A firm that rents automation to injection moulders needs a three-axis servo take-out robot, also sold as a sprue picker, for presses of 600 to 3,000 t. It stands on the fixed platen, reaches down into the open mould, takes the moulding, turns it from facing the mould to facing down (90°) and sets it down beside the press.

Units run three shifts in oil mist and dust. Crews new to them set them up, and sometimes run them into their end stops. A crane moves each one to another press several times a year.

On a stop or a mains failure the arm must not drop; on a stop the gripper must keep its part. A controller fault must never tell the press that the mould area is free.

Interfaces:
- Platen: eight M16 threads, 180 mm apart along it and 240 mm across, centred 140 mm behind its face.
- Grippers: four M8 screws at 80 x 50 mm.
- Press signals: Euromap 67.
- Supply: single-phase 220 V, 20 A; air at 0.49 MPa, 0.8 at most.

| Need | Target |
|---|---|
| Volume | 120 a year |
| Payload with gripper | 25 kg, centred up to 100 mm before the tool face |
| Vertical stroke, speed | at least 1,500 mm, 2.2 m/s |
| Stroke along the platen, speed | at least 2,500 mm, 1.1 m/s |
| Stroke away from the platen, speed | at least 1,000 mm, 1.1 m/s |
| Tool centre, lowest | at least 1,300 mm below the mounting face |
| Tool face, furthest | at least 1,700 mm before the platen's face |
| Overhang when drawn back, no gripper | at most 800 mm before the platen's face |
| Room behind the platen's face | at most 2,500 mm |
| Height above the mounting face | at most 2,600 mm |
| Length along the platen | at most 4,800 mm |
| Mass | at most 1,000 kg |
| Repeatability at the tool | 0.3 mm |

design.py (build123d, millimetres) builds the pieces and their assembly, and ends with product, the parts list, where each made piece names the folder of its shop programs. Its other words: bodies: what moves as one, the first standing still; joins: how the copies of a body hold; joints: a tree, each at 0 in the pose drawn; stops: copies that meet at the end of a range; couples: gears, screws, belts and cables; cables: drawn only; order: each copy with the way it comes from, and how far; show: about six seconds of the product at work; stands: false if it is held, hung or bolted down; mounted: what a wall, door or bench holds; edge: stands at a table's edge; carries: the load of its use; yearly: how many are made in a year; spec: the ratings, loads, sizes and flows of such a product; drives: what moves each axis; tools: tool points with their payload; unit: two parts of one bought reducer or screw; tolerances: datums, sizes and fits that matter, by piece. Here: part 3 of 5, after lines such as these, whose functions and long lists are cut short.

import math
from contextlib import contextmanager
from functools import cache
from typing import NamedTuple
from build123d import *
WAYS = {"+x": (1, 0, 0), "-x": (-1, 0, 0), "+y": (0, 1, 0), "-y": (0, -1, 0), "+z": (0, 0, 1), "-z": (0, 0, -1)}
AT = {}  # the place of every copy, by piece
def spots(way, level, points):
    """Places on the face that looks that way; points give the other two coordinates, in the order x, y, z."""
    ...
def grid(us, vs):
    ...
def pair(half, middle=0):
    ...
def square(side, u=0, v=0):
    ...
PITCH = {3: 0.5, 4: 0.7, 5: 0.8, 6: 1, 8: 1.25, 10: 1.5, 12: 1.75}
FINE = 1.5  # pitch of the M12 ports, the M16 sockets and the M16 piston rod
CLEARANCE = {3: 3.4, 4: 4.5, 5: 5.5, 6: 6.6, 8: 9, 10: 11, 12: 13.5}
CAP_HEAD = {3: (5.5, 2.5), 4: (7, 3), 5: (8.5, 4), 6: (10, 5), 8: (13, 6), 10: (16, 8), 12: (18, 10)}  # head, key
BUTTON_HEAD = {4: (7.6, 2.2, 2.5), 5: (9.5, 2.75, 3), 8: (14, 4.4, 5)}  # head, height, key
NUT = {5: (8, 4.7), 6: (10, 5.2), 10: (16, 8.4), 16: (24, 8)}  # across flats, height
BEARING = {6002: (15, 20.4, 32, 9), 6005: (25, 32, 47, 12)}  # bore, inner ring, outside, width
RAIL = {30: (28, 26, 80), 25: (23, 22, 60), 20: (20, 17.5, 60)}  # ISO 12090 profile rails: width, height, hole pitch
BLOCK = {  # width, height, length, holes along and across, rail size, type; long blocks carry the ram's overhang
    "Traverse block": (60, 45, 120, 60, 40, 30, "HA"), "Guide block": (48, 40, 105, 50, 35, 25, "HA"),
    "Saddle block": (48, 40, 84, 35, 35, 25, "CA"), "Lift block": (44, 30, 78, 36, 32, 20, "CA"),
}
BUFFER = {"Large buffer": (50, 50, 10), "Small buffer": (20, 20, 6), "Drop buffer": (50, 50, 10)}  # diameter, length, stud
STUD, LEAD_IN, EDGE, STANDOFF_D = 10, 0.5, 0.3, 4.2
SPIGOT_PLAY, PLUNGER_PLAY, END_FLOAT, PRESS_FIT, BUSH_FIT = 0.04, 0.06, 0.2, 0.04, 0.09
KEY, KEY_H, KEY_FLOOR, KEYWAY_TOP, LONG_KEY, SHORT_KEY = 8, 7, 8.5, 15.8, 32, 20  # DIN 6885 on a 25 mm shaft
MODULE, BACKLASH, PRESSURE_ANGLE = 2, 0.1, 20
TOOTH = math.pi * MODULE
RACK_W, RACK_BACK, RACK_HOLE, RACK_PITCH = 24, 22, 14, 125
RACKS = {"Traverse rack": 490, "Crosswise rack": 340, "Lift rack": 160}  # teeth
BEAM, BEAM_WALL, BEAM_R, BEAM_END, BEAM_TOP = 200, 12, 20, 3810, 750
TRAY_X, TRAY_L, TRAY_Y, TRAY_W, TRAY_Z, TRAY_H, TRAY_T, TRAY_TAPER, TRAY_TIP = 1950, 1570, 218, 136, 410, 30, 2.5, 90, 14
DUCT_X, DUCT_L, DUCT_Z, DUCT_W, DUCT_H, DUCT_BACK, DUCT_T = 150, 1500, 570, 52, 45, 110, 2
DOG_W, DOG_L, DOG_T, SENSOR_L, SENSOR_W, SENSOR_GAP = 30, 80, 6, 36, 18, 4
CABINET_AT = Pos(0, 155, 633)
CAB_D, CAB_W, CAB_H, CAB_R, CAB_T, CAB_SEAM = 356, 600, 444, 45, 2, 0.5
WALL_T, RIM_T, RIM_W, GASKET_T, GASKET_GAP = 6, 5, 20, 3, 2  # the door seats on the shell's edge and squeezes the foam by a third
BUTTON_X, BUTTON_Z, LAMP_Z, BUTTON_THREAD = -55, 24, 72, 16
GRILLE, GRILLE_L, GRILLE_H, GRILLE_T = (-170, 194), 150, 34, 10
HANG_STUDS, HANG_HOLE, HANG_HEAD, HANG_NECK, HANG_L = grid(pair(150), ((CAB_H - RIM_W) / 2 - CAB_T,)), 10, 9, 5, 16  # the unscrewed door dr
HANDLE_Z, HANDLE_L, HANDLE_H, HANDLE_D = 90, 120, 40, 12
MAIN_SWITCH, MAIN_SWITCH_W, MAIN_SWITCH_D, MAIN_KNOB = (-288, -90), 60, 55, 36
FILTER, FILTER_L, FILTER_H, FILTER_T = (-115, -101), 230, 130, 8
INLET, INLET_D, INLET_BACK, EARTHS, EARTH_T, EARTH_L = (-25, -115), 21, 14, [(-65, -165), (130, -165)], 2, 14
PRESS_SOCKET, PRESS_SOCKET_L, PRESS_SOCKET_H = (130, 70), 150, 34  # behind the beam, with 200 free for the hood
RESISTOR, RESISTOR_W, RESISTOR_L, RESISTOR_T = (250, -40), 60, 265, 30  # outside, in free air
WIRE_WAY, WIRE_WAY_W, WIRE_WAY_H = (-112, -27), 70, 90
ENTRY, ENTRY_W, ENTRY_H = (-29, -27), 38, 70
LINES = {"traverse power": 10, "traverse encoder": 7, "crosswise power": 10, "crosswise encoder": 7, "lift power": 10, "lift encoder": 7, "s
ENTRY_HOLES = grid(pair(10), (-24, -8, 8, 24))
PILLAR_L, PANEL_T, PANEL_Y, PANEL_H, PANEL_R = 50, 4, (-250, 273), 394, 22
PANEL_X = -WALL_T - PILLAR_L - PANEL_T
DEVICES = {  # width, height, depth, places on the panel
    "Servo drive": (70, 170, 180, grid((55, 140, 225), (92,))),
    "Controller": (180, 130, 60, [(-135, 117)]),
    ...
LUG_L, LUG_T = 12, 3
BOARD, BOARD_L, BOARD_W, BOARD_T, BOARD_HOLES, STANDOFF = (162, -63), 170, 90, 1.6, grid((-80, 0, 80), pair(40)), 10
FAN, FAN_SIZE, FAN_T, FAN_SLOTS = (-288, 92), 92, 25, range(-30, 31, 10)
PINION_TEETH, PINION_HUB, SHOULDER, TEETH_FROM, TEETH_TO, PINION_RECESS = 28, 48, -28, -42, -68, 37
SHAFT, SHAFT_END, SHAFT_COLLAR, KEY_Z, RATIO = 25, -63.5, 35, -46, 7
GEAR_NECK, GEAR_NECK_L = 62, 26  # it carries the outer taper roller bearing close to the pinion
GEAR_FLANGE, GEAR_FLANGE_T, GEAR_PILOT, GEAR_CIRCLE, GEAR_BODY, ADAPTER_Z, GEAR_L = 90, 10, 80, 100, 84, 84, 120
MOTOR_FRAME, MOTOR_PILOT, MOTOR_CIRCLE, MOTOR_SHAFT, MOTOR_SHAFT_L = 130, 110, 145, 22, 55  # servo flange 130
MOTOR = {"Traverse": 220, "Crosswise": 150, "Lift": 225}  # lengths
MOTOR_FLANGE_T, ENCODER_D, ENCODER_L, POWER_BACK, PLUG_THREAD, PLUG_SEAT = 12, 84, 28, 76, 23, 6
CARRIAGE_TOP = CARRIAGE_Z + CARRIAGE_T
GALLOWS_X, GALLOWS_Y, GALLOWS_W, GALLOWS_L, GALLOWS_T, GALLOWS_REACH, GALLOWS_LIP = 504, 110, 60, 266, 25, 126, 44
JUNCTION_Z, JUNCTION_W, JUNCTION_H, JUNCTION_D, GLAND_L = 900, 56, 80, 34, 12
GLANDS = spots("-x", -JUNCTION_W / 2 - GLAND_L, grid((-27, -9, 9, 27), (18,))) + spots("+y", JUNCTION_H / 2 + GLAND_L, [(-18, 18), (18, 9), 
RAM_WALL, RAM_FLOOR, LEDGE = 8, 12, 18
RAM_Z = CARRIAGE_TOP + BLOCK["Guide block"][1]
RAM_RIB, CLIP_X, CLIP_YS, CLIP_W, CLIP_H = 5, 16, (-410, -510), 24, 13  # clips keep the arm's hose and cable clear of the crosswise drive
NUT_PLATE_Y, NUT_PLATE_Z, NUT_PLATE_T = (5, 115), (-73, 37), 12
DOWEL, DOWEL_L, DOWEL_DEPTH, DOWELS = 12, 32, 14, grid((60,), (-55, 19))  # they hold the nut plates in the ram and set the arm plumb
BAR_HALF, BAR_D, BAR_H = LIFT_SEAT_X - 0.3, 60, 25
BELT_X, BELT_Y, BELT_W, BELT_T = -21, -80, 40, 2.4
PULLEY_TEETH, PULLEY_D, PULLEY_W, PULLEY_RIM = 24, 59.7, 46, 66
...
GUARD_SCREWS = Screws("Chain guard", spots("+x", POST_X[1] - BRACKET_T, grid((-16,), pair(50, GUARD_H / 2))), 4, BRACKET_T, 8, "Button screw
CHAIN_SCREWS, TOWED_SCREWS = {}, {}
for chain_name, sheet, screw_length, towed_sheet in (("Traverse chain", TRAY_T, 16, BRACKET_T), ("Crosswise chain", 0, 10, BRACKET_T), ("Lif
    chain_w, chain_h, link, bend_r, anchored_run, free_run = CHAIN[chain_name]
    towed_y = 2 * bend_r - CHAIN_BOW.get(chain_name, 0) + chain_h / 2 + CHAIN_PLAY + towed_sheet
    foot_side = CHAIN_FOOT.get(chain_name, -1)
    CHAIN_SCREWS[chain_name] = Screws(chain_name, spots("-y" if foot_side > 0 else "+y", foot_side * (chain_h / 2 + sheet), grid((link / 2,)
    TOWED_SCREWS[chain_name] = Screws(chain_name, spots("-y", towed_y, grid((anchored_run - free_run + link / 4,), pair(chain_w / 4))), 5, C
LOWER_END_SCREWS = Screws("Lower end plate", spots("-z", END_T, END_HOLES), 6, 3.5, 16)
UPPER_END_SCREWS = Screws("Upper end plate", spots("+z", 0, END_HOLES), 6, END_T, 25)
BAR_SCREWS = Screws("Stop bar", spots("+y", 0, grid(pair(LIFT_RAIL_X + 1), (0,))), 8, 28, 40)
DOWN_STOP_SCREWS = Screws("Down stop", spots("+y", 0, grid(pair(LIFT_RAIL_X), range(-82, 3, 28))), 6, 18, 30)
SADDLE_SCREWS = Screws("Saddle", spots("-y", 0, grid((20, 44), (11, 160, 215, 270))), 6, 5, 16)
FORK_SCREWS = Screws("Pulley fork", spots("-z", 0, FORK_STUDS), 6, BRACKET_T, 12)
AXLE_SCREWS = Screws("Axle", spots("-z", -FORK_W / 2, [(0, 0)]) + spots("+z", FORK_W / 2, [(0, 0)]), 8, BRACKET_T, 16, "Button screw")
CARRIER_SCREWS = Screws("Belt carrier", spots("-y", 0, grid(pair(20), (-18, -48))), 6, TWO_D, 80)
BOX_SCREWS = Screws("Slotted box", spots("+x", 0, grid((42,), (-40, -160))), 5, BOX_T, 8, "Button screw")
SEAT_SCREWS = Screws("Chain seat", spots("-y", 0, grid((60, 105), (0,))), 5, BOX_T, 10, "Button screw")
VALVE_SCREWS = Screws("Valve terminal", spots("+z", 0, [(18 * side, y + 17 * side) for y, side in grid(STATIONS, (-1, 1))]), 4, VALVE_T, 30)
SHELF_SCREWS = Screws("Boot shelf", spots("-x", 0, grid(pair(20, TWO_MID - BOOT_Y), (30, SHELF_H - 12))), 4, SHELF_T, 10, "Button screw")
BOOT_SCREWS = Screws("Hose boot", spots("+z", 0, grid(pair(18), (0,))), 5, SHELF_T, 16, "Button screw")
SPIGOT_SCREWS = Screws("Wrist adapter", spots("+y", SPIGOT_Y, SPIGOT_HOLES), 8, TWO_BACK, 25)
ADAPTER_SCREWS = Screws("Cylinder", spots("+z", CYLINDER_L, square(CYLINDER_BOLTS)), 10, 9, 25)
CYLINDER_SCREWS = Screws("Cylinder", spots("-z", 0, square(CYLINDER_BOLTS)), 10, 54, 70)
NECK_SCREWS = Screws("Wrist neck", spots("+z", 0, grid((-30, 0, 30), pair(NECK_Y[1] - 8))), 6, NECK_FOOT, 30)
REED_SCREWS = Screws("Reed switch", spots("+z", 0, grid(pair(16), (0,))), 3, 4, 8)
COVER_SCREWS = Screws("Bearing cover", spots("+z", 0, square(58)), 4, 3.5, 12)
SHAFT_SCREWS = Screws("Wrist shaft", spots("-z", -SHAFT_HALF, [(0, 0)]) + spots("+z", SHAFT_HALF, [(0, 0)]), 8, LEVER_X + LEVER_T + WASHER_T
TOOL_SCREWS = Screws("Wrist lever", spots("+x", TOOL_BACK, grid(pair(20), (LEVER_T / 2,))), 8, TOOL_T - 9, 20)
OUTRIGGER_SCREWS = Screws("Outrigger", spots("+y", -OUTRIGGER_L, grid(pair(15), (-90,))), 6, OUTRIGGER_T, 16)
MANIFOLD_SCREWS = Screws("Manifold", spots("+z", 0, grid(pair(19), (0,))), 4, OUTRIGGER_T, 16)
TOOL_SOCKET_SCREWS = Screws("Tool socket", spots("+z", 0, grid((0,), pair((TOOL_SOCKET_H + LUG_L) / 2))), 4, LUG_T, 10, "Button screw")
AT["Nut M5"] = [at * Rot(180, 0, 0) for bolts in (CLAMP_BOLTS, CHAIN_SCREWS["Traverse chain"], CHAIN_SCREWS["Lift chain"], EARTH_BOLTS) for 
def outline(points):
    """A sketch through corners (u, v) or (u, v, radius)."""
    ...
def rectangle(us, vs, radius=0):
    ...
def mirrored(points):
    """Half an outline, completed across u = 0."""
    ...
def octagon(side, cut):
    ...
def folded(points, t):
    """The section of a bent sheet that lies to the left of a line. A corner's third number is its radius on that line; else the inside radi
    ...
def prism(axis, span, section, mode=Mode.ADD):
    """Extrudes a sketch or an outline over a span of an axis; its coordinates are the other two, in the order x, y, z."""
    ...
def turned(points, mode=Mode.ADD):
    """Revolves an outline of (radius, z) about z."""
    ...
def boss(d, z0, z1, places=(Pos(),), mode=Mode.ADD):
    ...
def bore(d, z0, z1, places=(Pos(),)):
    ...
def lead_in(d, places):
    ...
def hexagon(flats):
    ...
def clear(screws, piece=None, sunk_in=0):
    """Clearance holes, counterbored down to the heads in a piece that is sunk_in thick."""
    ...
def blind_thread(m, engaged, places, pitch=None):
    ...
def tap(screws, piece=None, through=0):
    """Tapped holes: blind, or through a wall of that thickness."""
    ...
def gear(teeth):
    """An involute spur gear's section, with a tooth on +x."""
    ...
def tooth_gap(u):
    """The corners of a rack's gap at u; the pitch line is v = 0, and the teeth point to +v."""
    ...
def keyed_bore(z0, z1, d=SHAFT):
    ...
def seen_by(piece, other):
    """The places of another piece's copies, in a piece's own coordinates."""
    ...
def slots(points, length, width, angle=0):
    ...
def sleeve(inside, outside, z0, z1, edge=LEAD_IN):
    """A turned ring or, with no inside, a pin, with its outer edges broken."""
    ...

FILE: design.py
@cache
def make_wrist_neck():
    half, (front, back) = CYLINDER / 2, NECK_Y
    ear_front, ear_back = FLIP_STOP_YS[0] - EAR_LAND - OFFSET, FLIP_STOP_YS[1] + EAR_LAND - OFFSET
    with BuildPart() as neck:
        prism("z", (0, NECK_FOOT), [(-half, front, 4), (half - 22, front, 12), (half, ear_front, 8), (EAR_X, ear_front, 8), (EAR_X, ear_back, 8), (half, ear_back + 22, 12), (half, back, 4), (-half, back, 4)])
        prism("z", (NECK_FOOT, NECK_H), rectangle(pair(half), pair(half), CYLINDER_R))
        bore(FLIP_STOP, -NECK_FOOT, 0, seen_by("Wrist neck", "Stop nut"))
        bore(CYLINDER_PILOT, 0, NECK_H)
        lead_in(CYLINDER_PILOT, [Pos(0, 0, NECK_H)])
        clear(CYLINDER_SCREWS, "Wrist neck", NECK_H)
        clear(NECK_SCREWS)
        for screws in (OUTRIGGER_SCREWS, CHAIN_SCREWS["Wrist chain"]):
            tap(screws, "Wrist neck")
    return neck.part


@cache
def make_wrist_housing():
    half, back, axis = HOUSING_W / 2, OFFSET + NECK_Y[1], spots("+x", 0, [(0, 0)])
    guide = [Pos(0, OFFSET, HOUSING_TOP)]
    with BuildPart() as housing:
        prism("x", pair(half), [(-HOUSING_R, -HOUSING_R, HOUSING_R), (back - HOUSING_HEEL, -HOUSING_R, 6), (back, HOUSING_HEEL - HOUSING_R, 6), (back, HOUSING_TOP), (-HOUSING_R, HOUSING_TOP, 6)])
        bore(GEAR_ROOM, GEAR_FLOOR, half, axis)
        bore(SHAFT_HOLE, -half, half, axis)
        bore(BEARING[6005][2], -SEAT_X1, half, axis)
        bore(BUSH_D, -HOUSING_TOP - HOUSING_R, 0, guide)
        lead_in(GEAR_ROOM, spots("+x", half, [(0, 0)]))
        lead_in(BEARING[6005][2], spots("+x", GEAR_FLOOR, [(0, 0)]))
        lead_in(BUSH_D, guide)
        for screws in (COVER_SCREWS, NECK_SCREWS):
            tap(screws, "Wrist housing")
    return housing.part


@cache
def make_bearing_cover():
    with BuildPart() as cover:
        sleeve(SHAFT_HOLE, 2 * HOUSING_R, 0, COVER_T)
        sleeve(SHAFT_HOLE, GEAR_ROOM - SPIGOT_PLAY, -COVER_SPIGOT, COVER_T)
        bore(BEARING[6005][2], -COVER_SPIGOT, SEAT_X1 + END_FLOAT - HOUSING_W / 2)
        lead_in(BEARING[6005][2], spots("-z", -COVER_SPIGOT, [(0, 0)]))
        clear(COVER_SCREWS, sunk_in=COVER_T)
    return cover.part

@cache
def make_lower_bush():
    with BuildPart() as bush:
        sleeve(PLUNGER + BUSH_FIT, BUSH_D + BUSH_FIT, 0, LOWER_BUSH_L)  # the bore closes to size as it is pressed in
        lead_in(PLUNGER + BUSH_FIT, [Pos(0, 0, LOWER_BUSH_L)])
        prism("z", (0, LOWER_BUSH_L - BUSH_RING), rectangle(pair(BUSH_D), (-BUSH_D, GEAR_ROOM / 2 - OFFSET)), Mode.SUBTRACT)
    return bush.part


@cache
def make_wrist_rack():
    with BuildPart() as rack:
        sleeve(0, PLUNGER - PLUNGER_PLAY, PLUNGER_LOW, PLUNGER_TOP)
        for k in PLUNGER_GAPS:
            prism("x", pair(PLUNGER / 2), [(MODULE - PLUNGER / 2 - v, u) for u, v in tooth_gap(k * TOOTH)], Mode.SUBTRACT)
        blind_thread(ROD_THREAD, ROD_THREAD_L - ROD_SET - NUT[ROD_THREAD][1], [Pos(0, 0, PLUNGER_TOP)], FINE)
    return rack.part


@cache
def make_wrist_pinion():
    with BuildPart() as pinion:
        prism("z", pair(WRIST_FACE / 2), gear(WRIST_TEETH))
        sleeve(0, WRIST_HUB, *pair(WRIST_HUB_L / 2))
        keyed_bore(*pair(WRIST_HUB_L / 2))
    return pinion.part


@cache
def make_wrist_shaft():
    with BuildPart() as shaft:
        sleeve(0, SHAFT, *pair(SHAFT_HALF))
        for start, end in KEYWAYS:
            prism("x", (KEY_FLOOR, SHAFT), slots([(0, (start + end) / 2)], end - start, KEY, 90), Mode.SUBTRACT)
        tap(SHAFT_SCREWS)
    return shaft.part


@cache
def make_wrist_spacer():
    with BuildPart() as spacer:
        sleeve(SHAFT + SLIP, SPACER_D, 0, SPACER_L, EDGE)
    return spacer.part


@cache
def make_lever_spacer():
    with BuildPart() as spacer:
        sleeve(SHAFT + SLIP, SPACER_D, 0, LEVER_SPACER_L, EDGE)
    return spacer.part


@cache
def make_wrist_lever():
    with BuildPart() as lever:
        prism("z", (0, LEVER_T), [(-LEVER_R, -LEVER_R, LEVER_R), (TOOL_BACK, -LEVER_R), (TOOL_BACK, LEVER_R), (-LEVER_R, LEVER_R, 1)])  # its top meets one stop screw, its heel the other
        keyed_bore(0, LEVER_T)
        tap(TOOL_SCREWS)
    return lever.part


@cache
def make_end_washer():
    with BuildPart() as washer:
        sleeve(CLEARANCE[SHAFT_SCREWS.m], WASHER_D, 0, WASHER_T)
    return washer.part


@cache
def make_tool_plate():
    with BuildPart() as plate:
        with BuildSketch():
            RectangleRounded(TOOL_W, TOOL_H, 3)
        extrude(amount=TOOL_T)
        clear(TOOL_SCREWS, "Tool plate", TOOL_T)
        bore(8, 0, TOOL_T, spots("+z", 0, TOOL_HOLES))
        bore(TOOL_DOWEL, 0, TOOL_T, spots("+z", 0, TOOL_DOWELS))
        wide, high, deep = CAP_POCKET
        prism("z", (0, deep), rectangle(pair(wide / 2), pair(high, -TOOL_H / 2), 9), Mode.SUBTRACT)
    return plate.part


@cache
def make_outrigger():
    t, (wide, high, *_) = OUTRIGGER_T, CHAIN["Wrist chain"]
    with BuildPart() as outrigger:
        prism("x", pair(OUTRIGGER_W / 2), folded([(t - OUTRIGGER_L, -OUTRIGGER_H), (t - OUTRIGGER_L, 0, OUTRIGGER_R), (OUTRIGGER_END, 0)], t))
        prism("z", (-OUTRIGGER_R - t, t), rectangle(pair(wide / 2 + 1), (-OUTRIGGER_L, t + high + 2 - OUTRIGGER_L)), Mode.SUBTRACT)  # the chain passes through
        clear(CHAIN_SCREWS["Wrist chain"], "Outrigger")
        bore(PORT + 6, 0, t, spots("+z", 0, PORTS))
        for screws in (OUTRIGGER_SCREWS, MANIFOLD_SCREWS):
            clear(screws)
    return outrigger.part


@cache
def make_manifold():
    with BuildPart() as manifold:
        Box(MANIFOLD, MANIFOLD, MANIFOLD_L, align=(Align.CENTER, Align.CENTER, Align.MAX))
        bore(PORT - FINE, -MANIFOLD_L, 0, spots("+z", 0, PORTS))  # two vacuum and two grip passages
        blind_thread(PORT, PORT_DEPTH, spots("+z", 0, PORTS) + spots("-z", -MANIFOLD_L, PORTS), FINE)
        blind_thread(VACUUM_THREAD, 3.5, seen_by("Manifold", "Vacuum switch"))
        bore(VACUUM_THREAD - PITCH[VACUUM_THREAD], -MANIFOLD / 4, 0, seen_by("Manifold", "Vacuum switch"))
        for screws in (MANIFOLD_SCREWS, TOOL_SOCKET_SCREWS):
            tap(screws, "Manifold")
    return manifold.part


# ================================================================ bought parts, drawn to their catalogue sizes
@cache
def make_cap_screw(m, length):
    head, key = CAP_HEAD[m]
    with BuildPart() as screw:
        turned([(0, -length), (m / 2 - 0.5, -length), (m / 2, 0.5 - length), (m / 2, 0), (head / 2, 0), (head / 2, 0.9 * m), (head / 2 - 0.1 * m, m), (0, m)])
        prism("z", (0.45 * m, m), hexagon(key), Mode.SUBTRACT)
    return screw.part


@cache
def make_button_screw(m, length):
    head, high, key = BUTTON_HEAD[m]
    with BuildPart() as screw:
        with BuildSketch(Plane.XZ):
            with BuildLine():
                Polyline((0.2 * head, high), (0, high), (0, -length), (m / 2, -length), (m / 2, 0), (head / 2, 0), (head / 2, 0.15 * high))
                ThreePointArc((head / 2, 0.15 * high), (0.38 * head, 0.66 * high), (0.2 * head, high))
            make_face()
        revolve(axis=Axis.Z)
        prism("z", (0.4 * high, high), hexagon(key), Mode.SUBTRACT)
    return screw.part


@cache
def make_stop_screw():
    with BuildPart() as screw:
        sleeve(0, FLIP_STOP, -FLIP_STOP_L, 0, 1.5)
        prism("z", (-6, 0), hexagon(5), Mode.SUBTRACT)
    return screw.part


@cache
def make_dowel():
    inside = RAM_WALL + NUT_PLATE_T
    with BuildPart() as dowel:
        sleeve(0, DOWEL + 0.02, -inside, DOWEL_L - inside, 1)
    return dowel.part


@cache
def make_jack_screw():
    with BuildPart() as rod:
        sleeve(0, 6, -JACK_L, 0)
    return rod.part


@cache
def make_nut(m, flats, high):
    with BuildPart() as nut:
        prism("z", (0, high), hexagon(flats))
        bore(m, 0, high)
    return nut.part


@cache
def make_lock_nut():
    flats, high = NUT[5]
    with BuildPart() as nut:
        prism("z", (0, high), hexagon(flats))
        turned([(0, high), (3.75, high), (3.2, high + 1.5), (0, high + 1.5)])
        bore(5, 0, high + 1.5)
    return nut.part


@cache
def make_dome_nut():
    with BuildPart() as nut:
        prism("z", (0, 4.8), hexagon(10))
        turned([(0, 4.8), (4.75, 4.8), (4.75, 12, 4.5), (0, 12)])
        bore(6, 0, 7.2)
    return nut.part


@cache
def make_standoff():
    with BuildPart() as standoff:
        boss(STANDOFF_D, 0, STANDOFF)
        bore(3, 0, STANDOFF)
    return standoff.part


@cache
def make_pillar():
    with BuildPart() as pillar:
        prism("z", (0, PILLAR_L), hexagon(13))
        boss(PANEL_SCREWS.m, -WALL_T, 0)
        tap(PANEL_SCREWS)
    return pillar.part


@cache
def make_long_key():
    with BuildPart() as key:
        prism("x", (0, KEY_H), slots([(0, 0)], LONG_KEY, KEY, 90))
    return key.part


@cache
def make_short_key():
    with BuildPart() as key:
        prism("x", (0, KEY_H), rectangle(pair(KEY / 2), pair(SHORT_KEY / 2)))
    return key.part


@cache
def make_bearing(number, ring):
    inside, middle, outside, wide = BEARING[number]
    with BuildPart() as bearing:
        sleeve(*((inside, middle) if ring == "inner" else (middle + 0.1, outside)), 0, wide, EDGE)
    return bearing.part


@cache
def make_upper_bush():
    with BuildPart() as bush:
        sleeve(PLUNGER, BUSH_D + PRESS_FIT, 0, UPPER_BUSH_L)
        lead_in(PLUNGER, [Pos(0, 0, UPPER_BUSH_L)])
    return bush.part


@cache
def make_rack_cap():
    with BuildPart() as cap:
        sleeve(0, BUSH_D + PRESS_FIT, -RACK_CAP_L, 0)
        bore(BUSH_D - 2 * RACK_CAP_T, RACK_CAP_T - RACK_CAP_L, 0)
    return cap.part


@cache
def make_buffer(name):
    d, length, stud = BUFFER[name]
    with BuildPart() as buffer:
        turned([(0, -STUD), (stud / 2, -STUD), (stud / 2, 0), (d / 2, 0), (d / 2, length, 3), (0, length)])
    return buffer.part


def rail_section(size, play=0):
    half, high = RAIL[size][0] / 2 + play, RAIL[size][1]
    return mirrored([(half, 0), (half, 0.3 * high), (half - 3, 0.45 * high), (half - 3, 0.6 * high), (half, 0.75 * high), (half, high - 1.5), (half - 1.5, high + play)])


@cache
def make_rail(name):
    size, length = RAILS[name]
    with BuildPart() as rail:
        prism("x", (0, length), rail_section(size))
        clear(RAIL_SCREWS[name], sunk_in=RAIL[size][1])
    return rail.part


BLOCK_SCREWS = {screws.owner: screws for screws in (LONG_BLOCK_SCREWS, RAM_BLOCK_SCREWS, SADDLE_BLOCK_SCREWS, LIFT_BLOCK_SCREWS)}


@cache
def make_block(name):
    wide, high, length, _, _, size, _ = BLOCK[name]
    with BuildPart() as block:
        prism("x", pair(0.35 * length), rectangle(pair(wide / 2), (size / 5, high), 1))
        prism("x", pair(length / 2), rectangle(pair(wide / 2 - 1), (size / 5, high - 1.5), 3))  # ball returns and wipers
        prism("x", pair(length / 2), rail_section(size, 0.03), Mode.SUBTRACT)
        tap(BLOCK_SCREWS[name])
    return block.part


@cache
def make_rack(name):
    length = RACKS[name] * TOOTH
    teeth = [corner for k in range(RACKS[name] + 1) for corner in tooth_gap(k * TOOTH)][2:-2]
    with BuildPart() as rack:
        prism("z", (0, RACK_W), [(0, -RACK_BACK), (0, -1.25 * MODULE), *teeth, (length, -1.25 * MODULE), (length, -RACK_BACK)])
        clear(RACK_SCREWS[name], sunk_in=RACK_W)
    return rack.part


PLANET_CARRIER = [(SHAFT_COLLAR / 2, SHOULDER), (SHAFT_COLLAR / 2, 20), (32, 20), (32, 50)]
SUN_HUB = [(17, 51), (17, 62), (24, 62), (24, 74), (17, 74), (17, 112)]


def running_room(profile):
    """The room in which a turned profile runs, with 0.03 of play."""
    with BuildSketch(Plane.XZ, mode=Mode.PRIVATE) as sketch:
        Polygon(*mirrored(profile), align=None)
        offset(amount=0.03, kind=Kind.INTERSECTION)
        split(bisect_by=Plane.YZ)
    revolve(sketch.sketch.faces(), Axis.Z, mode=Mode.SUBTRACT)


@cache
def make_gearbox_case():
    with BuildPart() as case:
        sleeve(0, GEAR_PILOT - SPIGOT_PLAY, -4, 1)
        sleeve(0, GEAR_NECK, -GEAR_NECK_L, 0)
        prism("z", (0, GEAR_FLANGE_T), octagon(GEAR_FLANGE, 9))
        boss(GEAR_BODY, GEAR_FLANGE_T, ADAPTER_Z)
        prism("z", (ADAPTER_Z, GEAR_L), octagon(MOTOR_FRAME, 6))
        bore(MOTOR_PILOT, GEAR_L - 8, GEAR_L)
        running_room(PLANET_CARRIER + [(17, 50)] + SUN_HUB[1:])
        clear(GEAR_SCREWS, sunk_in=GEAR_L)
        tap(MOTOR_SCREWS["Traverse"], "Gearbox case")
    return case.part


@cache
def make_gearbox_output():
    r = SHAFT / 2
    with BuildPart() as output:
        turned([(0, SHAFT_END), (r - 1, SHAFT_END), (r, SHAFT_END + 1), (r, SHOULDER), *PLANET_CARRIER, (6, 50), (6, 30), (0, 30)])
        prism("x", (KEY_FLOOR, SHAFT), slots([(0, KEY_Z)], LONG_KEY, KEY, 90), Mode.SUBTRACT)
        tap(PINION_SCREWS)
    return output.part


@cache
def make_gearbox_input():
    with BuildPart() as sun:
        turned([(0, 31), (5.5, 31), (5.5, 51), *SUN_HUB, (0, SUN_HUB[-1][1])])
        bore(MOTOR_SHAFT, GEAR_L - MOTOR_SHAFT_L - 2, GEAR_L)
    return sun.part


def rotor_profile(axis):
    r, end = MOTOR_SHAFT / 2, MOTOR[axis] - ENCODER_L
    brake = [(r, end - 40), (45, end - 40), (45, end - 34), (r, end - 34)] if axis == "Lift" else []
    core = end - (60 if brake else 20)
    return [(r, -MOTOR_SHAFT_L), (r, 22), (32, 22), (32, core), (r, core), *brake, (r, end + 8), (24, end + 8), (24, end + 10)]  # shaft, magnets, brake disc, encoder disc


@cache
def make_motor(axis):
    length, end = MOTOR[axis], MOTOR[axis] - ENCODER_L
    with BuildPart() as motor:
        sleeve(0, MOTOR_PILOT - SPIGOT_PLAY, -5, 1)
        prism("z", (0, end), octagon(MOTOR_FRAME - 3, 6))
        for span in ((0, 28), (end - 22, end)):
            prism("z", span, octagon(MOTOR_FRAME, 6))
        for x, y in square(MOTOR_FRAME):
            prism("z", (MOTOR_FLANGE_T, end), slots([(x, y)], 56, 16, math.copysign(45, x * y)), Mode.SUBTRACT)  # flutes over the screws
        sleeve(0, ENCODER_D, end - 3, length, 3)
        boss(PLUG_THREAD + 3, -16, 0, motor_sockets(axis))
        boss(PLUG_THREAD, 0, STUD, motor_sockets(axis))
        running_room(rotor_profile(axis))
        clear(MOTOR_SCREWS[axis])
    return motor.part


@cache
def make_rotor(axis):
    profile = rotor_profile(axis)
    with BuildPart() as rotor:
        turned([(0, profile[0][1]), *profile, (0, profile[-1][1])])
    return rotor.part


STRAIGHT_PLUG_L, ANGLE_PLUG_H, ANGLE_PLUG_L = 55, 58, 75


@cache
def make_straight_plug():
    with BuildPart() as plug:
        turned([(0, 0), (13.5, 0), (13.5, 18), (12, 18), (12, 36), (8, 44), (8, STRAIGHT_PLUG_L), (0, STRAIGHT_PLUG_L)])
        bore(PLUG_THREAD, 0, STUD + 2)
    return plug.part


@cache
def make_angle_plug():
    outlet = spots("+x", 0, [(0, ANGLE_PLUG_H)])
    with BuildPart() as plug:
        with BuildLine(Plane.XZ):
            FilletPolyline((0, 0), (0, ANGLE_PLUG_H), (40, ANGLE_PLUG_H), radius=20)
        with BuildSketch():
            Circle(12.5)
        sweep()
        boss(27, 0, 18)
        boss(31, 28, 46, outlet)
        boss(16, 46, ANGLE_PLUG_L, outlet)
        bore(PLUG_THREAD, 0, STUD + 2)
    return plug.part


@cache
def make_pulley():
    _, _, outside, wide = BEARING[6002]
    with BuildPart() as pulley:
        with BuildSketch():
            Circle(PULLEY_D / 2)
            with PolarLocations(PULLEY_D / 2 - 0.9, PULLEY_TEETH, 180 / PULLEY_TEETH):
                Circle(2.6, mode=Mode.SUBTRACT)
        extrude(amount=PULLEY_W / 2, both=True)
        for end in (Pos(), Rot(180, 0, 0)):
            boss(PULLEY_RIM, PULLEY_W / 2 - 2, PULLEY_W / 2, [end])
            bore(outside, PULLEY_W / 2 - wide, PULLEY_W / 2, [end])
        bore(outside - 4, *pair(PULLEY_W / 2))
    return pulley.part


@cache
def make_belt():
    with BuildPart() as belt:
        with BuildSketch(Plane.YZ):
            SlotCenterToCenter(PULLEY_ZS[1] - PULLEY_ZS[0], 2 * BELT_OUT, 90)
            SlotCenterToCenter(PULLEY_ZS[1] - PULLEY_ZS[0], PULLEY_D, 90, mode=Mode.SUBTRACT)
        extrude(amount=BELT_W / 2, both=True)
    return belt.part


def bend_start(name):
    """Where the bend of an energy chain begins, and its heading there."""
    *_, radius, anchored, _ = CHAIN[name]
    bow = CHAIN_BOW.get(name, 0)
    lean = 2 * math.atan(bow / (anchored - LIFT_CHAIN_BACKED))
    return Pos(anchored, radius - bow) * Rot(0, 0, -math.degrees(lean)) * Pos(0, -radius)


def chain_line(name):
    """The middle of an energy chain, from its anchored end."""
    *_, radius, anchored, free = CHAIN[name]
    bow, start = CHAIN_BOW.get(name, 0), bend_start(name).position
    with BuildLine(mode=Mode.PRIVATE) as line:
        Line((0, 0), (LIFT_CHAIN_BACKED, 0) if bow else start)
        if bow:
            TangentArc((LIFT_CHAIN_BACKED, 0), start, tangent=(1, 0))
        ThreePointArc(start, (anchored + radius, radius - bow), (anchored, 2 * radius - bow))
        Line((anchored, 2 * radius - bow), (anchored - free, 2 * radius - bow))
    return line.wire()


@cache
def make_chain(name):
    wide, high, pitch, *_ = CHAIN[name]
    line = chain_line(name)
    links, half = round(line.length / pitch), high / 2
    feet = {0: CHAIN_FOOT.get(name, -1), links - 1: -1}  # an end link has one bar only, by which it is screwed on

    def point(link, across):
        p = line @ (link / links) + Vector(0, 0, 1).cross(line % (link / links)) * across
        return p.X, p.Y

    edges = [[point(k + along, side * out) for k in range(links) for along, out in ((0, 0.6 * half), (0.08, half), (0.92, half))] + [point(links, side * 0.6 * half)] for side in (-1, 1)]
    with BuildPart() as chain:
        for span in ((-wide / 2, CHAIN_SIDE - wide / 2), (wide / 2 - CHAIN_SIDE, wide / 2)):
            prism("z", span, edges[0] + edges[1][::-1])
        bars = [outline([point(k + along, side * out) for along, out in rectangle((0.08, 0.92), (half - CHAIN_BAR, half))]).face() for k, side in grid(range(links), (1, -1)) if feet.get(k, side) == side]
        prism("z", pair(wide / 2 - CHAIN_SIDE), Sketch(bars))
        clear(CHAIN_SCREWS[name])
        if name != "Wrist chain":
            clear(TOWED_SCREWS[name])
    return chain.part


@cache
def make_cylinder():
    with BuildPart() as cylinder:
        prism("z", (0, CYLINDER_L), rectangle(pair(CYLINDER / 2 - 2), pair(CYLINDER / 2 - 2), 12))
        for span in ((0, CYLINDER_CAP), (CYLINDER_L - CYLINDER_CAP, CYLINDER_L)):
            prism("z", span, rectangle(pair(CYLINDER / 2), pair(CYLINDER / 2), CYLINDER_R))
        sleeve(0, CYLINDER_PILOT - 0.1, -20, 1)
        bore(CYLINDER_BORE, PISTON_Z - STROKE_SPARE, PISTON_Z + PISTON_T + STROKE - STROKE_SPARE)
        bore(ROD + 0.06, -20, PISTON_Z)
        bore(G38, -PORT_DEPTH - 3, 0, spots("-x", -CYLINDER / 2, THROTTLES))
        for screws in (ADAPTER_SCREWS, CYLINDER_SCREWS, REED_SCREWS):
            tap(screws, "Cylinder")
    return cylinder.part


@cache
def make_piston():
    with BuildPart() as piston:
        boss(CYLINDER_BORE - 0.06, PISTON_Z, PISTON_Z + PISTON_T)
        boss(ROD, -ROD_OUT, PISTON_Z)
        boss(ROD_THREAD, -ROD_OUT - ROD_THREAD_L, -ROD_OUT)
    return piston.part


@cache
def make_reed_switch():
    with BuildPart() as switch:
        prism("z", (0, REED_SCREWS.grip), rectangle(pair(22), pair(7), 2))
        prism("z", (0, 10), rectangle(pair(11), pair(7)))
        clear(REED_SCREWS)
    return switch.part


FITTING = {"Air fitting": (16, 20, PORT), "Silencer": (16, 20, PORT), "Throttle": (18, 26, G38), "Tool coupler": (24, 85, PORT)}  # diameter, length, thread


@cache
def make_fitting(name):
    d, length, port = FITTING[name]
    with BuildPart() as fitting:
        boss(port, -PORT_DEPTH, length)
        prism("z", (0, 6), hexagon(round(port + 2)))
        sleeve(0, d, 0.35 * length, length - 2, 1.5)
        bore(6, -PORT_DEPTH, length)
    return fitting.part


@cache
def make_valve_terminal():
    with BuildPart() as valves:
        prism("z", (0, VALVE_T - 3), rectangle(pair(VALVE_W / 2 - 3), (STATIONS[0], STATIONS[-1])))  # common supply and wiring
        for y in STATIONS:
            prism("z", (0, VALVE_T), rectangle(pair(VALVE_W / 2), pair(VALVE_H / 2, y), 2))
            bore(PORT, VALVE_T - PORT_DEPTH - 3, VALVE_T, [Pos(0, y)])
        for m, *_, places in VALVE_PORTS.values():
            bore(m, 0, VALVE_THREAD + 3, spots("+z", 0, places))
        clear(VALVE_SCREWS)
    return valves.part


@cache
def make_valve_fitting(name, passage=0):
    m, _, d, length, _ = VALVE_PORTS[name]
    with BuildPart() as fitting:
        boss(m, -VALVE_THREAD, 0)
        sleeve(0, d, 0, length - 3)
        boss(d - 2, 0, length)  # release ring, or the plug's cord grip
        if passage:
            prism("z", (-VALVE_THREAD, length), hexagon(passage), Mode.SUBTRACT)
    return fitting.part


VACUUM_SWITCH_L = 32


@cache
def make_vacuum_switch():
    with BuildPart() as switch:
        boss(VACUUM_THREAD, -3.5, 0)
        prism("z", (0, 6), hexagon(12))
        sleeve(0, 13, 6, VACUUM_SWITCH_L)
    return switch.part


@cache
def make_tool_socket():
    outlets = spots("-y", -TOOL_SOCKET_H / 2, grid(pair(13), (14,)))
    with BuildPart() as socket:
        prism("z", (0, LUG_T), rectangle(pair(5), pair(TOOL_SOCKET_H / 2 + LUG_L), 3))
        prism("z", (0, TOOL_SOCKET_D), rectangle(pair(TOOL_SOCKET_W / 2), pair(TOOL_SOCKET_H / 2), 3))
        boss(15, 0, GLAND_L, outlets)
        bore(11, 2, GLAND_L, outlets)
        clear(TOOL_SOCKET_SCREWS)
    return socket.part


@cache
def make_grommet():
    r = GROMMET_HOLE / 2
    with BuildPart() as grommet:
        turned([(r - 2, -TWO_WALL - 2), (r + 1, -TWO_WALL - 2), (r + 1, -TWO_WALL), (r, -TWO_WALL), (r, 0), (r + 5, 0), (r + 5, 4, 2), (r - 2, 4)])
    return grommet.part


@cache
def make_hose_boot():
    steps = 2 * BOOT_FOLDS
    with BuildPart() as boot:
        for wall, levels, mode in ((0, range(steps + 1), Mode.ADD), (4, (2, steps), Mode.SUBTRACT)):
            for k in levels:
                with BuildSketch(Plane((BOOT_LEAN * k / steps, 0, -BOOT_L * k / steps))):
                    Circle((BOOT_TOP + (BOOT_TIP - BOOT_TOP) * k / steps) / 2 - 2.5 * (k % 2) - wall)
            loft(ruled=True, mode=mode)
        bore(GROMMET_HOLE, 0, BOOT_TOP, spots("+x", 0, [(8, BOOT_GROMMET_Z - BOOT_Z)]))
        tap(BOOT_SCREWS)
    return boot.part


@cache
def make_home_switch():
    with BuildPart() as switch:
        prism("z", (0, SENSOR_W), rectangle(pair(SENSOR_L / 2), pair(SENSOR_W / 2), 1.5))
        clear(SENSOR_SCREWS, sunk_in=SENSOR_W)
    return switch.part


@cache
def make_air_unit():
    upright = spots("+y", 0, [(0, 34)])
    with BuildPart() as unit:
        prism("z", (0, AIR_SCREWS.grip), rectangle(pair(52), (-20, 40), 4))
        prism("z", (0, 62), rectangle(pair(30), pair(25), 4))
        boss(46, -130, 0, upright)  # filter bowl
        boss(38, 0, 75, upright)  # regulator knob
        boss(42, 0, 80)  # gauge
        prism("z", (12, 56), rectangle((30, 72), pair(20), 3))  # shut-off valve, which vents the robot
        prism("z", (56, 76), rectangle(pair(16, 51), pair(4), 2))
        bore(7, -4, 4, spots("+y", 0, [(58, 67)]))  # for a padlock
        bore(G38, -12, 0, spots("+x", 72, [(0, 34)]))  # G3/8 inlet for the shop's air
        bore(LINES["air"], -12, 0, spots("-x", -30, [(0, 34)]))
        clear(AIR_SCREWS)
    return unit.part

@cache
def make_device(name):
    wide, high, deep, _ = DEVICES[name]
    with BuildPart() as device:
        prism("z", (0, LUG_T), rectangle(pair(10), pair(high / 2 + LUG_L), 3))
        prism("z", (0, deep - 8), rectangle(pair(wide / 2), pair(high / 2), 2))
        for y in pair(high / 2 - 10):
            prism("z", (0, deep), rectangle(pair(wide / 2 - 3), pair(7, y)))  # terminal strips
        if name in ("Servo drive", "Power supply"):
            with Locations(*[(x, 0, deep / 5) for x in range(12 - wide // 2, wide // 2 - 8, 8)]):
                Box(5, high, deep / 4, mode=Mode.SUBTRACT)  # heat sink
        clear(DEVICE_SCREWS[name])
    return device.part


@cache
def make_fan():
    with BuildPart() as fan:
        with BuildSketch():
            RectangleRounded(FAN_SIZE, FAN_SIZE, 4)
            Circle(FAN_SIZE / 2 - 3, mode=Mode.SUBTRACT)
            Circle(17)
            with PolarLocations(29, 7):
                Rectangle(33, 2, rotation=20)
        extrude(amount=-FAN_T)
        tap(FAN_SCREWS)
    return fan.part


@cache
def make_main_switch():
    with BuildPart() as switch:
        prism("z", (-MAIN_SWITCH_D, 0), rectangle(pair(MAIN_SWITCH_W / 2), pair(MAIN_SWITCH_W / 2), 4))
        boss(MAIN_KNOB, 0, 12)
        prism("z", (12, 32), slots([(0, 0)], MAIN_KNOB - 2, 10))
        bore(8, -5, 5, spots("+y", 0, [(6, 22)]))  # for a padlock
        tap(MAIN_SWITCH_SCREWS)
    return switch.part


@cache
def make_braking_resistor():
    with BuildPart() as resistor:
        prism("z", (0, LUG_T), rectangle(pair(RESISTOR_W / 2 - 5), pair(RESISTOR_L / 2 + LUG_L), 3))
        prism("y", pair(RESISTOR_L / 2), rectangle(pair(RESISTOR_W / 2), (0, RESISTOR_T), 3))
        clear(RESISTOR_SCREWS)
    return resistor.part


@cache
def make_wall_grille():
    with BuildPart() as grille:
        prism("z", (0, GRILLE_T), rectangle(pair(GRILLE_L / 2), pair(GRILLE_H / 2), 6))
        prism("z", (0, GRILLE_T), slots(grid(pair(29), (-7, 0, 7)), 54, 3), Mode.SUBTRACT)
        clear(GRILLE_SCREWS, sunk_in=GRILLE_T)
    return grille.part


@cache
def make_hanging_stud():
    head, neck = HANG_HEAD / 2, HANG_NECK / 2
    with BuildPart() as stud:
        turned([(0, -RIM_T), (neck, -RIM_T), (neck, 0), (head, 0), (head, 1.5), (neck, 1.5), (neck, HANG_L - 5), (head, HANG_L - 5), (head, HANG_L, 1), (0, HANG_L)])
        prism("z", (HANG_L - 3, HANG_L), hexagon(3), Mode.SUBTRACT)
    return stud.part


@cache
def make_door_handle():
    left, right = pair(HANDLE_L / 2)
    with BuildPart() as handle:
        with BuildLine(Plane.XZ):
            FilletPolyline((left, 0), (left, HANDLE_H), (right, HANDLE_H), (right, 0), radius=15)
        with BuildSketch(Plane((left, 0, 0))):
            Circle(HANDLE_D / 2)
        sweep()
        tap(HANDLE_SCREWS)
    return handle.part


@cache
def make_cable_clip():
    t, half = CLIP_SCREWS.grip, CLIP_W / 2
    with BuildPart() as clip:
        prism("y", pair(6), folded([(-half, 0), (-half, CLIP_H - t), (half, CLIP_H - t), (half, 0), (half + 15, 0)], t))
        clear(CLIP_SCREWS)
    return clip.part


PANEL_PART = {"Stop button": (24, 22, 36), "Power lamp": (20, 10, 30), "Round socket": (22, 16, 14)}  # diameter, length in front, behind


@cache
def make_panel_part(name):
    d, front, behind = PANEL_PART[name]
    with BuildPart() as part:
        turned([(0, -behind), (BUTTON_THREAD / 2, -behind), (BUTTON_THREAD / 2, 0), (d / 2, 0), (d / 2, 3), (d / 2 - 3, 3), (d / 2 - 3, front / 2), (d / 2 - 1, front / 2), (d / 2 - 1, front, 2), (0, front)])
        if name == "Round socket":
            bore(d - 9, 5, front)
    return part.part


@cache
def make_press_socket():
    with BuildPart() as socket:
        prism("z", (0, PRESS_SCREWS.grip), rectangle(pair(PRESS_SOCKET_L / 2), pair(PRESS_SOCKET_H / 2), 4))
        prism("z", (0, 28), rectangle(pair(PRESS_SOCKET_L / 2 - 14), pair(PRESS_SOCKET_H / 2 - 1), 4))
        prism("z", (14, 28), rectangle(pair(PRESS_SOCKET_L / 2 - 18), pair(PRESS_SOCKET_H / 2 - 5), 2), Mode.SUBTRACT)
        prism("z", (-10, 0), rectangle(pair(PRESS_SOCKET_L / 2 - 20), pair(PRESS_SOCKET_H / 2 - 8)))
        clear(PRESS_SCREWS)
    return socket.part


@cache
def make_cable_entry():
    with BuildPart() as entry:
        prism("z", (0, ENTRY_SCREWS.grip), rectangle(pair(ENTRY_W / 2 + 5), pair(ENTRY_H / 2 + 16), 5))
        prism("z", (0, 16), rectangle(pair(ENTRY_W / 2 + 2), pair(ENTRY_H / 2 + 2), 5))
        for d, hole in zip(LINES.values(), ENTRY_HOLES):  # the air hose joins outside, and its place takes the resistor's cable
            bore(d, 0, 16, [Pos(*hole)])
        clear(ENTRY_SCREWS)
    return entry.part


@cache
def make_mains_inlet():
    with BuildPart() as inlet:
        prism("z", (0, INLET_SCREWS.grip), slots([(0, 0)], 40, 26))
        sleeve(0, INLET_D, -INLET_BACK, 16)
        bore(INLET_D - 4, 4, 16)
        clear(INLET_SCREWS)
    return inlet.part


@cache
def make_earth_lug():
    with BuildPart() as lug:
        prism("z", (0, EARTH_T), slots([(EARTH_L / 2, 0)], EARTH_L + 10, 10))
        boss(7, 0, 8, [Pos(EARTH_L, 0)])
        clear(EARTH_SCREWS)
    return lug.part


@cache
def make_filter_mat():
    with BuildPart() as mat:
        prism("z", (0, FILTER_T), rectangle(pair(FILTER_L / 2), pair(FILTER_H / 2), 5))
    return mat.part


@cache
def make_junction_box():
    with BuildPart() as box:
        prism("z", (0, LUG_T), rectangle(pair(8), pair(JUNCTION_H / 2 + LUG_L), 3))
        prism("z", (0, JUNCTION_D), rectangle(pair(JUNCTION_W / 2), pair(JUNCTION_H / 2), 3))
        boss(14, -GLAND_L, 0, GLANDS)
        clear(JUNCTION_SCREWS)
    return box.part


# ================================================================ order of assembly, and the body that carries each copy
ORDER, BODIES, SCREW_SIZES = [], {}, {}
benches = [ORDER]


def names(piece, *numbers):
    return [f"{piece}-{n}" for n in numbers or range(1, len(AT[piece]) + 1)]


def along(at, way="+z"):
    """Where a piece's own axis points in the product."""
    return tuple(round(v) for v in (at * Pos(WAYS[way])).position - at.position)


def put(body, copies, way=None, travel=60, **how):
    copies = names(copies) if isinstance(copies, str) else copies
    if body:
        BODIES.setdefault(body, []).extend(copies)
    benches[-1].append({"put": copies, **({"from": WAYS.get(way, way), "travel": travel} if way else {}), **how})


def put_unit(parts, way=None, travel=60):
    """The parts of one bought unit, by body, go in together."""
    for body, copy in parts.items():
        BODIES.setdefault(body, []).append(copy)
    put(None, list(parts.values()), way, travel)


def put_each(body, piece, *numbers, way="+z", travel=40):
    """Copies that come along an axis of their own; those that come the same way share a step."""
    ways = {}
    for n in numbers or range(1, len(AT[piece]) + 1):
        ways.setdefault(along(AT[piece][n - 1], way), []).append(n)
    for direction, some in ways.items():
        put(body, names(piece, *some), direction, travel)


def fasten(body, *patterns, reach=20):
    for screws in patterns:
        piece = f"{screws.kind} M{screws.m}x{screws.length}"
        SCREW_SIZES[piece] = f"{'ISO4762' if screws.kind == 'Cap screw' else 'ISO7380'} M{screws.m}x{screws.length}"
        first = len(AT.setdefault(piece, [])) + 1
        AT[piece] += [at * Pos(0, 0, screws.grip) for at in screws.in_product()]
        put_each(body, piece, *range(first, len(AT[piece]) + 1), travel=screws.length + reach)


def mount(body, screws, way="+z", travel=40):
    """A piece and its own screws."""
    put_each(body, screws.owner, *range(1, len(AT[screws.owner]) + 1)[screws.copies], way=way, travel=travel)
    fasten(body, screws)


@contextmanager
def group(name, way, travel):
    benches.append([])
    yield
    steps = benches.pop()
    benches[-1] += [{"group": name, "steps": steps}, {"put": [f"@{name}"], "from": WAYS.get(way, way), "travel": travel}]


def gearbox(axis, part):
    return f"Gearbox {part}-{list(MOTOR).index(axis) + 1}"


def fit_drive(axis, body):
    n, out = list(MOTOR).index(axis) + 1, along(DRIVE_AT[axis])
    slow, fast = f"{axis.lower()} pinion", f"{axis.lower()} rotor"
    with group(f"{axis.lower()} gearbox", out, 200):
        put_unit({body: gearbox(axis, "case"), slow: gearbox(axis, "output"), fast: gearbox(axis, "input")})
        put_each(slow, "Long key", n, way="+x")
        put_each(slow, "Pinion", n, way="-z", travel=60)
        put_each(slow, "End washer", n + 2)
        fasten(slow, PINION_SCREWS.of(n, n))
    fasten(body, GEAR_SCREWS.of(n, n), reach=GEAR_L)
    put_unit({body: f"{axis} motor-1", fast: f"{axis} rotor-1"}, out)
    fasten(body, MOTOR_SCREWS[axis], reach=MOTOR[axis])
    put_each(body, *(("Angle plug",) if axis == "Lift" else ("Straight plug", 2 * n - 1, 2 * n)))


def fit_pulley(n, body):
    with group(body, "-z", 100):
        put(body, names("Pulley", n))
        for k in (2 * n - 1, 2 * n):
            put_unit({body: f"Pulley bearing outer-{k}", "first stage": f"Pulley bearing inner-{k}"}, along(AXLE_ENDS[k - 1]))
        put("first stage", names("Axle", n), "+x", 80)
        put_each("first stage", "Axle spacer", 2 * n - 1, 2 * n)
    fasten("first stage", AXLE_SCREWS.of(n, n))


def build_base(body="frame"):
    put(body, "Foot")
    put(body, "Pedestal side", "+z")
    for piece in ("Neck rib", "Haunch rib", "Pedestal back", "Pedestal belly", "Deck", "Pedestal front"):
        put(body, piece, "-y", 250)
    with group("beam", "+z", 200):
        put(body, "Beam")
        for piece, way in (("Beam flange", "-x"), ("Keel", "-z"), ("Front pad", "+z"), ("Rear pad", "+z"), ("Datum bar", "+z"), ("Hanger", "-z"), ("Tray", "+z")):
            put(body, piece, way)
    fasten(body, KEEL_SCREWS)
    for screws in (RAIL_SCREWS["Traverse rail"], RACK_SCREWS["Traverse rack"], OVERTRAVEL_SCREWS.of(1, 2), AIR_SCREWS):
        mount(body, screws)
    for screws in (DUCT_SCREWS, ZONE_SCREWS, CHAIN_SCREWS["Traverse chain"]):
        mount(body, screws, "+y")
    put_each(body, "Nut M5", 5, 6)


def build_carriage(body="carriage"):
    with group(body, "+x", BEAM_END):
        put(body, "Carriage")
        mount(body, LONG_BLOCK_SCREWS, "-z")
        mount(body, RAM_BLOCK_SCREWS, "-z")
        with group("tow arm", "-z", 40):
            put(body, "Tow arm")
            mount(body, AREA_SCREWS.of(1, 1))
        fasten(body, TOW_SCREWS)
        for screws in (GALLOWS_POST_SCREWS, JUNCTION_SCREWS, SENSOR_SCREWS.of(1, 2), STAND_SCREWS, BUMPER_SCREWS):
            mount(body, screws)
        put_each(body, "Large buffer", 3, 4)
    mount("frame", END_STOP_SCREWS)
    put_each("frame", "Large buffer", 1, 2, travel=20)
    with group("cap", "+x", 280):
        put("frame", "Cap band")
        put("frame", names("Cap side", 1), "+y")
        put("frame", names("Cap side", 2), "-y")
    fasten("frame", CAP_SCREWS)
    fit_drive("Traverse", body)


def build_ram(body="ram"):
    with group(body, "-y", 1700):
        put(body, "Ram")
        for screws in (RAIL_SCREWS["Ram rail"], RACK_SCREWS["Crosswise rack"], OVERTRAVEL_SCREWS.of(3, 4), CLIP_SCREWS):
            mount(body, screws)
    mount(body, RAM_STOP_SCREWS, "-z")
    with group("tail", "+y", 60):
        put(body, "Tail band")
        put(body, names("Tail side", 1), "+x")
        put(body, names("Tail side", 2), "-x")
    fasten(body, TAIL_SCREWS)
    fit_drive("Crosswise", "carriage")
    mount(body, CHAIN_SCREWS["Crosswise chain"], "+y")
    mount("carriage", GALLOWS_SCREWS, travel=60)
    for n in (1, 2):
        put(body, names("Nut plate", n), "-y", 130)
        put_each(body, "Dowel", 2 * n - 1, 2 * n)
    put(body, "Right cheek", "+x")
    put(body, "Left cheek", "-x")
    fasten(body, CHEEK_BOLTS)
    with group("head", "-y", 80):
        put(body, "Head plate")
        mount(body, LIFT_BLOCK_SCREWS, "-z")
        mount(body, ANCHOR_SCREWS, "-y")
        mount(body, PERCH_SCREWS)
        put_each(body, "Small buffer")
        put_each(body, "Drop buffer")
    fasten(body, CHEEK_SCREWS)
    with group("post", "+z", 60):
        put(body, "Post foot")
        put(body, "Chain post", "+z")
    fasten(body, POST_SCREWS)


def build_first_stage(body="first stage"):
    with group(body, "+z", 520):
        put(body, "First stage")
        mount(body, RAIL_SCREWS["Lift rail"])
        mount(body, RACK_SCREWS["Lift rack"], travel=60)
        mount(body, DOWN_STOP_SCREWS, "+y")
        mount(body, DOG_SCREWS)
    put(body, "Stop bar", "+y")
    fasten(body, BAR_SCREWS, reach=BAR_D)
    with group("switch arm", "-x", 40):
        put("ram", "Switch arm")
        mount("ram", SENSOR_SCREWS.of(3, 3))
        mount("ram", AREA_SCREWS.of(2, 2))
    fasten("ram", SWITCH_ARM_SCREWS)
    fit_drive("Lift", "ram")
    put("ram", "Joint clamp", "-z", 180)
    mount(body, LOWER_END_SCREWS, "-z")
    mount(body, UPPER_END_SCREWS)
    mount(body, FORK_SCREWS, "-z")
    fit_pulley(1, "lower pulley")
    put_each(body, "Jack screw")
    put_each(body, "Nut M6", 1, 2, 3, 4, travel=JACK_L)
    put_each(body, "Nut M6", 5, 6, 7, 8, travel=JACK_L)
    with group("tensioner", "+z", JACK_L):
        put(body, "Pulley hood")
        fit_pulley(2, "upper pulley")
    put(body, "Belt", in_place="threaded")
    put_each(body, "Nut M6", 9, 10, 11, 12, travel=JACK_L)
    put_each(body, "Dome nut")
    fasten("ram", CLAMP_SCREWS)
    with group("saddle", "-y", 60):
        put(body, "Saddle")
        mount(body, SADDLE_BLOCK_SCREWS, "-z")
    fasten(body, SADDLE_SCREWS)


def build_second_stage(body="second stage"):
    with group(body, "-z", TWO_L):
        put(body, "Second stage")
        put(body, "Top plug", "+z", 80)
        put_each(body, "Grommet")
        mount(body, RAIL_SCREWS["Telescope rail"])
        with group("valves", "+x", 60):
            put(body, "Valve terminal")
            for piece in VALVE_PORTS:
                put_each(body, piece)
        fasten(body, VALVE_SCREWS)
        put_each(body, "Silencer")
        mount(body, BOX_SCREWS, "+x")
        mount(body, SEAT_SCREWS, "+y", 70)
        build_wrist()
    put(body, "Belt carrier", "-x", 130)
    put(body, "Belt clamp", "+y", 12)
    fasten(body, CARRIER_SCREWS)
    put_each(body, "Nut M5", 1, 2, 3, 4, travel=8)
    fasten(body, CLAMP_BOLTS)
    with group("lift chain", "+z", POST_H):
        put("ram", "Chain guard")
        mount("ram", CHAIN_SCREWS["Lift chain"], "-y")
        put_each("ram", "Nut M5", 7, 8)
    fasten("ram", GUARD_SCREWS)


def build_wrist(body="second stage"):
    with group("wrist", "-z", 70):
        put_unit({body: "Cylinder-1", "piston": "Piston-1"})
        put(body, "Wrist adapter", "+z")
        put("piston", "Rod nut", "-z")
        put("piston", "Wrist rack", "-z")
        put(body, "Wrist neck", "-z", 270)
        fasten(body, ADAPTER_SCREWS, CYLINDER_SCREWS)
        with group("housing", "-z", 150):
            put(body, "Wrist housing")
            put(body, "Upper bush", "+z")
            put(body, "Lower bush", "-z", 90)
            put(body, "Rack cap", "-z")
        fasten(body, NECK_SCREWS)
        with group("spindle", "+x", 130):
            put("hand", "Wrist shaft")
            put_each("hand", "Long key", 4, way="+x")
            put("hand", "Wrist pinion", "+x", 110)
            put_each("hand", "Wrist spacer", travel=60)
            for k, end in enumerate(SPINDLE_ENDS, 1):
                put_unit({body: f"Wrist bearing outer-{k}", "hand": f"Wrist bearing inner-{k}"}, along(end))
        mount(body, COVER_SCREWS, travel=60)
        put_each("hand", "Lever spacer")
        put_each("hand", "Short key", way="+x")
        for n, side in enumerate(("-x", "+x"), 1):
            put("hand", names("Wrist lever", n), side)
        put_each("hand", "End washer", 1, 2)
        put_each("hand", "Tool plate")
        fasten("hand", SHAFT_SCREWS, TOOL_SCREWS)
        put_each(body, "Stop screw", travel=FLIP_STOP_L)
        put_each(body, "Stop nut")
        mount(body, REED_SCREWS)
        put_each(body, "Throttle")
    fasten(body, SPIGOT_SCREWS)
    mount(body, OUTRIGGER_SCREWS, "+y")
    mount(body, CHAIN_SCREWS["Wrist chain"], "+x", 90)
    with group("manifold", "-z", 40):
        put(body, "Manifold")
        put_each(body, "Air fitting")
        put_each(body, "Tool coupler")
        put_each(body, "Vacuum switch")
        mount(body, TOOL_SOCKET_SCREWS)
    fasten(body, MANIFOLD_SCREWS, reach=5)
    mount(body, SHELF_SCREWS, "-x")
    mount(body, BOOT_SCREWS, "-x", 100)


def build_cabinet(body="frame"):
    with group("cabinet", "-x", 60):
        put(body, "Cabinet shell")
        put(body, "Cabinet wall", "+x")
        put(body, "Door rim", "-x")
        put(body, "Front panel", "-y")
        mount(body, GRILLE_SCREWS)
    fasten(body, CABINET_SCREWS)
    for screws in (PRESS_SCREWS, ENTRY_SCREWS, INLET_SCREWS, EARTH_SCREWS, RESISTOR_SCREWS):
        mount(body, screws)
    for piece in ("Round socket", "Stop button", "Power lamp", "Pillar", "Hanging stud"):
        put_each(body, piece, travel=50)
    put_each(body, "Panel nut", way="-z", travel=50)
    with group("panel", "-x", CAB_D):
        put(body, "Panel")
        put_each(body, "Standoff", way="-z")
        for screws in (BOARD_SCREWS, *DEVICE_SCREWS.values()):
            mount(body, screws)
    fasten(body, PANEL_SCREWS)
    mount(body, FAN_SCREWS, "-z")
    put(body, "Main switch", path=[(0, -60, 0), (-120, 0, 0)])
    fasten(body, MAIN_SWITCH_SCREWS)
    put(body, "Door gasket", "-x")
    with group("door", "-x", 60):
        put(body, "Door")
        put_each(body, "Filter mat")
        mount(body, HANDLE_SCREWS)
        mount(body, EARTH_BOLTS)
        put_each(body, "Nut M5", 9)
    fasten(body, DOOR_SCREWS)


for stage_of_work in (build_base, build_carriage, build_ram, build_first_stage, build_second_stage, build_cabinet):
    stage_of_work()


# ================================================================ cables and hoses
def via(body, *points):
    """Points (x, y, z, heading) on one body."""
    return [[body, (x, y, z), WAYS.get(way, way)] for x, y, z, way in points]


def leaving(body, at, way="+z"):
    return via(body, (*at.position, along(at, way)))


def entering(body, at, way="-z"):
    return leaving(body, at, way)


def cable(d, *stretches, finish="black rubber"):
    return {"d": d, "finish": finish, "through": [point for stretch in stretches for point in stretch]}


def terminal(device, strip, across=0, n=1):
    """A place on a device's upper (1) or lower (-1) terminal strip."""
    _, high, deep, _ = DEVICES[device]
    return AT[device][n - 1] * Pos(across, strip * (high / 2 - 10), deep)


WIRING_X = PANEL_X - DEVICES["Servo drive"][2] - 8  # the wiring loops from here toward the door


def loop(a, b):
    """Across the cabinet, in front of all devices."""
    a, b = (Vector(WIRING_X, p.position.Y, p.position.Z) for p in (a, b))
    return via("frame", (*a, "-x"), (*(a + b) / 2 - Vector(min((b - a).length / 2, 70), 0, 0), tuple((b - a).normalized())), (*b, "+x"))


def wire(d, a, b, finish="blue rubber"):
    return cable(d, leaving("frame", a), loop(a, b), entering("frame", b), finish=finish)


def wire_to_shell(d, a, end, way):
    """From a device to a part on the cabinet's front or back."""
    x, y, z = end.position
    bend = 3 * d + 1  # the leads of stop button and lamp turn before they reach the panel's edge
    side = y - bend * WAYS[way][1]
    return cable(d, leaving("frame", a), loop(a, Pos(x, side, z)), via("frame", (x - bend, side, z, "+x"), (x, y, z, way)), finish="blue rubber")


WAY_LANES = iter(grid((24, 8, -8, -24), (-33, -11, 11, 33)))

def wire_to_wall(d, a, end, finish="black rubber"):
    """From a device, through the next free lane of the panel's wire way and behind the panel, to a socket."""
    window = CABINET_AT * Pos(0, *WIRE_WAY) * Pos(0, *next(WAY_LANES))
    p, q = (Vector(PANEL_X + 8, at.position.Y, at.position.Z) for at in (window, end))
    way = (q - p).normalized()
    behind = [(*point + Vector(10, 0, 0), tuple(way)) for point in (p + 26 * way, q - 26 * way)]
    across = loop(a, window) if a.position.X > WIRING_X else via("frame", (WIRING_X, p.Y, p.Z, "+x"))
    return cable(d, leaving("frame", a), across, via("frame", (PANEL_X - 8, p.Y, p.Z, "+x"), *behind), leaving("frame", end), finish=finish)


def lane(name):
    """A line's y in the traverse chain."""
    return TRAY_Y + 12 * (list(LINES).index(name) - (len(LINES) - 1) / 2)


def in_duct(name):
    return AT["Cable entry"][0] * Pos(*ENTRY_HOLES[list(LINES).index(name)])


def from_cabinet(name, start):
    _, y, z = in_duct(name).position
    return leaving("frame", start) + loop(start, in_duct(name)) + via("frame", (0, y, z, "+x"), (DUCT_X, y, z, "+x"))


TOWED_Z = TOW_Z - CHAIN_PLAY - CHAIN["Traverse chain"][1] / 2


def in_chain(name, across, bodies, inward=0):
    """The anchored end, the start, middle and end of the bend, and the towed end of a chain, each on its body."""
    *_, radius, anchored, free = CHAIN[name]
    bow = CHAIN_BOW.get(name, 0)
    top = 2 * radius - bow - inward
    points = [(0, inward, "+x"), (anchored, inward - bow, "+x"), (anchored + radius - inward, radius - bow, "+y"), (anchored, top, "-x"), (anchored - free, top, "-x")]
    return [leaving(body, AT[name][0] * Pos(x, y, across), way)[0] for body, (x, y, way) in zip(bodies, points)]


def backward(points):
    return [[body, at, tuple(-v for v in way)] for body, at, way in reversed(points)]


def to_carriage(name):
    _, y, z = in_duct(name).position
    return via("frame", (DUCT_X + DUCT_L, y, z, "+x")) + in_chain("Traverse chain", TRAY_Y - lane(name), ["frame"] * 4 + ["carriage"])


def rising(name, x, top):
    return via("carriage", (x + 70, lane(name), TOWED_Z, "-x"), (x, lane(name), TOWED_Z + 70, "+z"), (x, lane(name), top, "+z"))


RAM_LANES = {"lift power": -16, "lift encoder": -7, "lift switches": -1, "signals": 5.5, "air": 15.5}


def over_gallows(name, inward=0):
    across, y, top = RAM_LANES[name], GALLOWS_Y + 85 + inward, CARRIAGE_TOP + GALLOWS_H
    return (via("carriage", (GALLOWS_X - 50 + across, y, top - 160 - across, "+z"), (GALLOWS_X + 10, y, top - 95 - across, (2, 0, 1)))
            + backward(in_chain("Crosswise chain", across, ["ram"] * 4 + ["carriage"], inward)))


def to_ram(name):
    return rising(name, GALLOWS_X - 50 + RAM_LANES[name], RAM_Z) + over_gallows(name)


def gland(k):
    return AT["Junction box"][0] * GLANDS[k]


def port(piece, n):
    """The mouth of a fitting or plug on the valve terminal."""
    return AT[piece][n] * Pos(0, 0, VALVE_PORTS[piece][3])
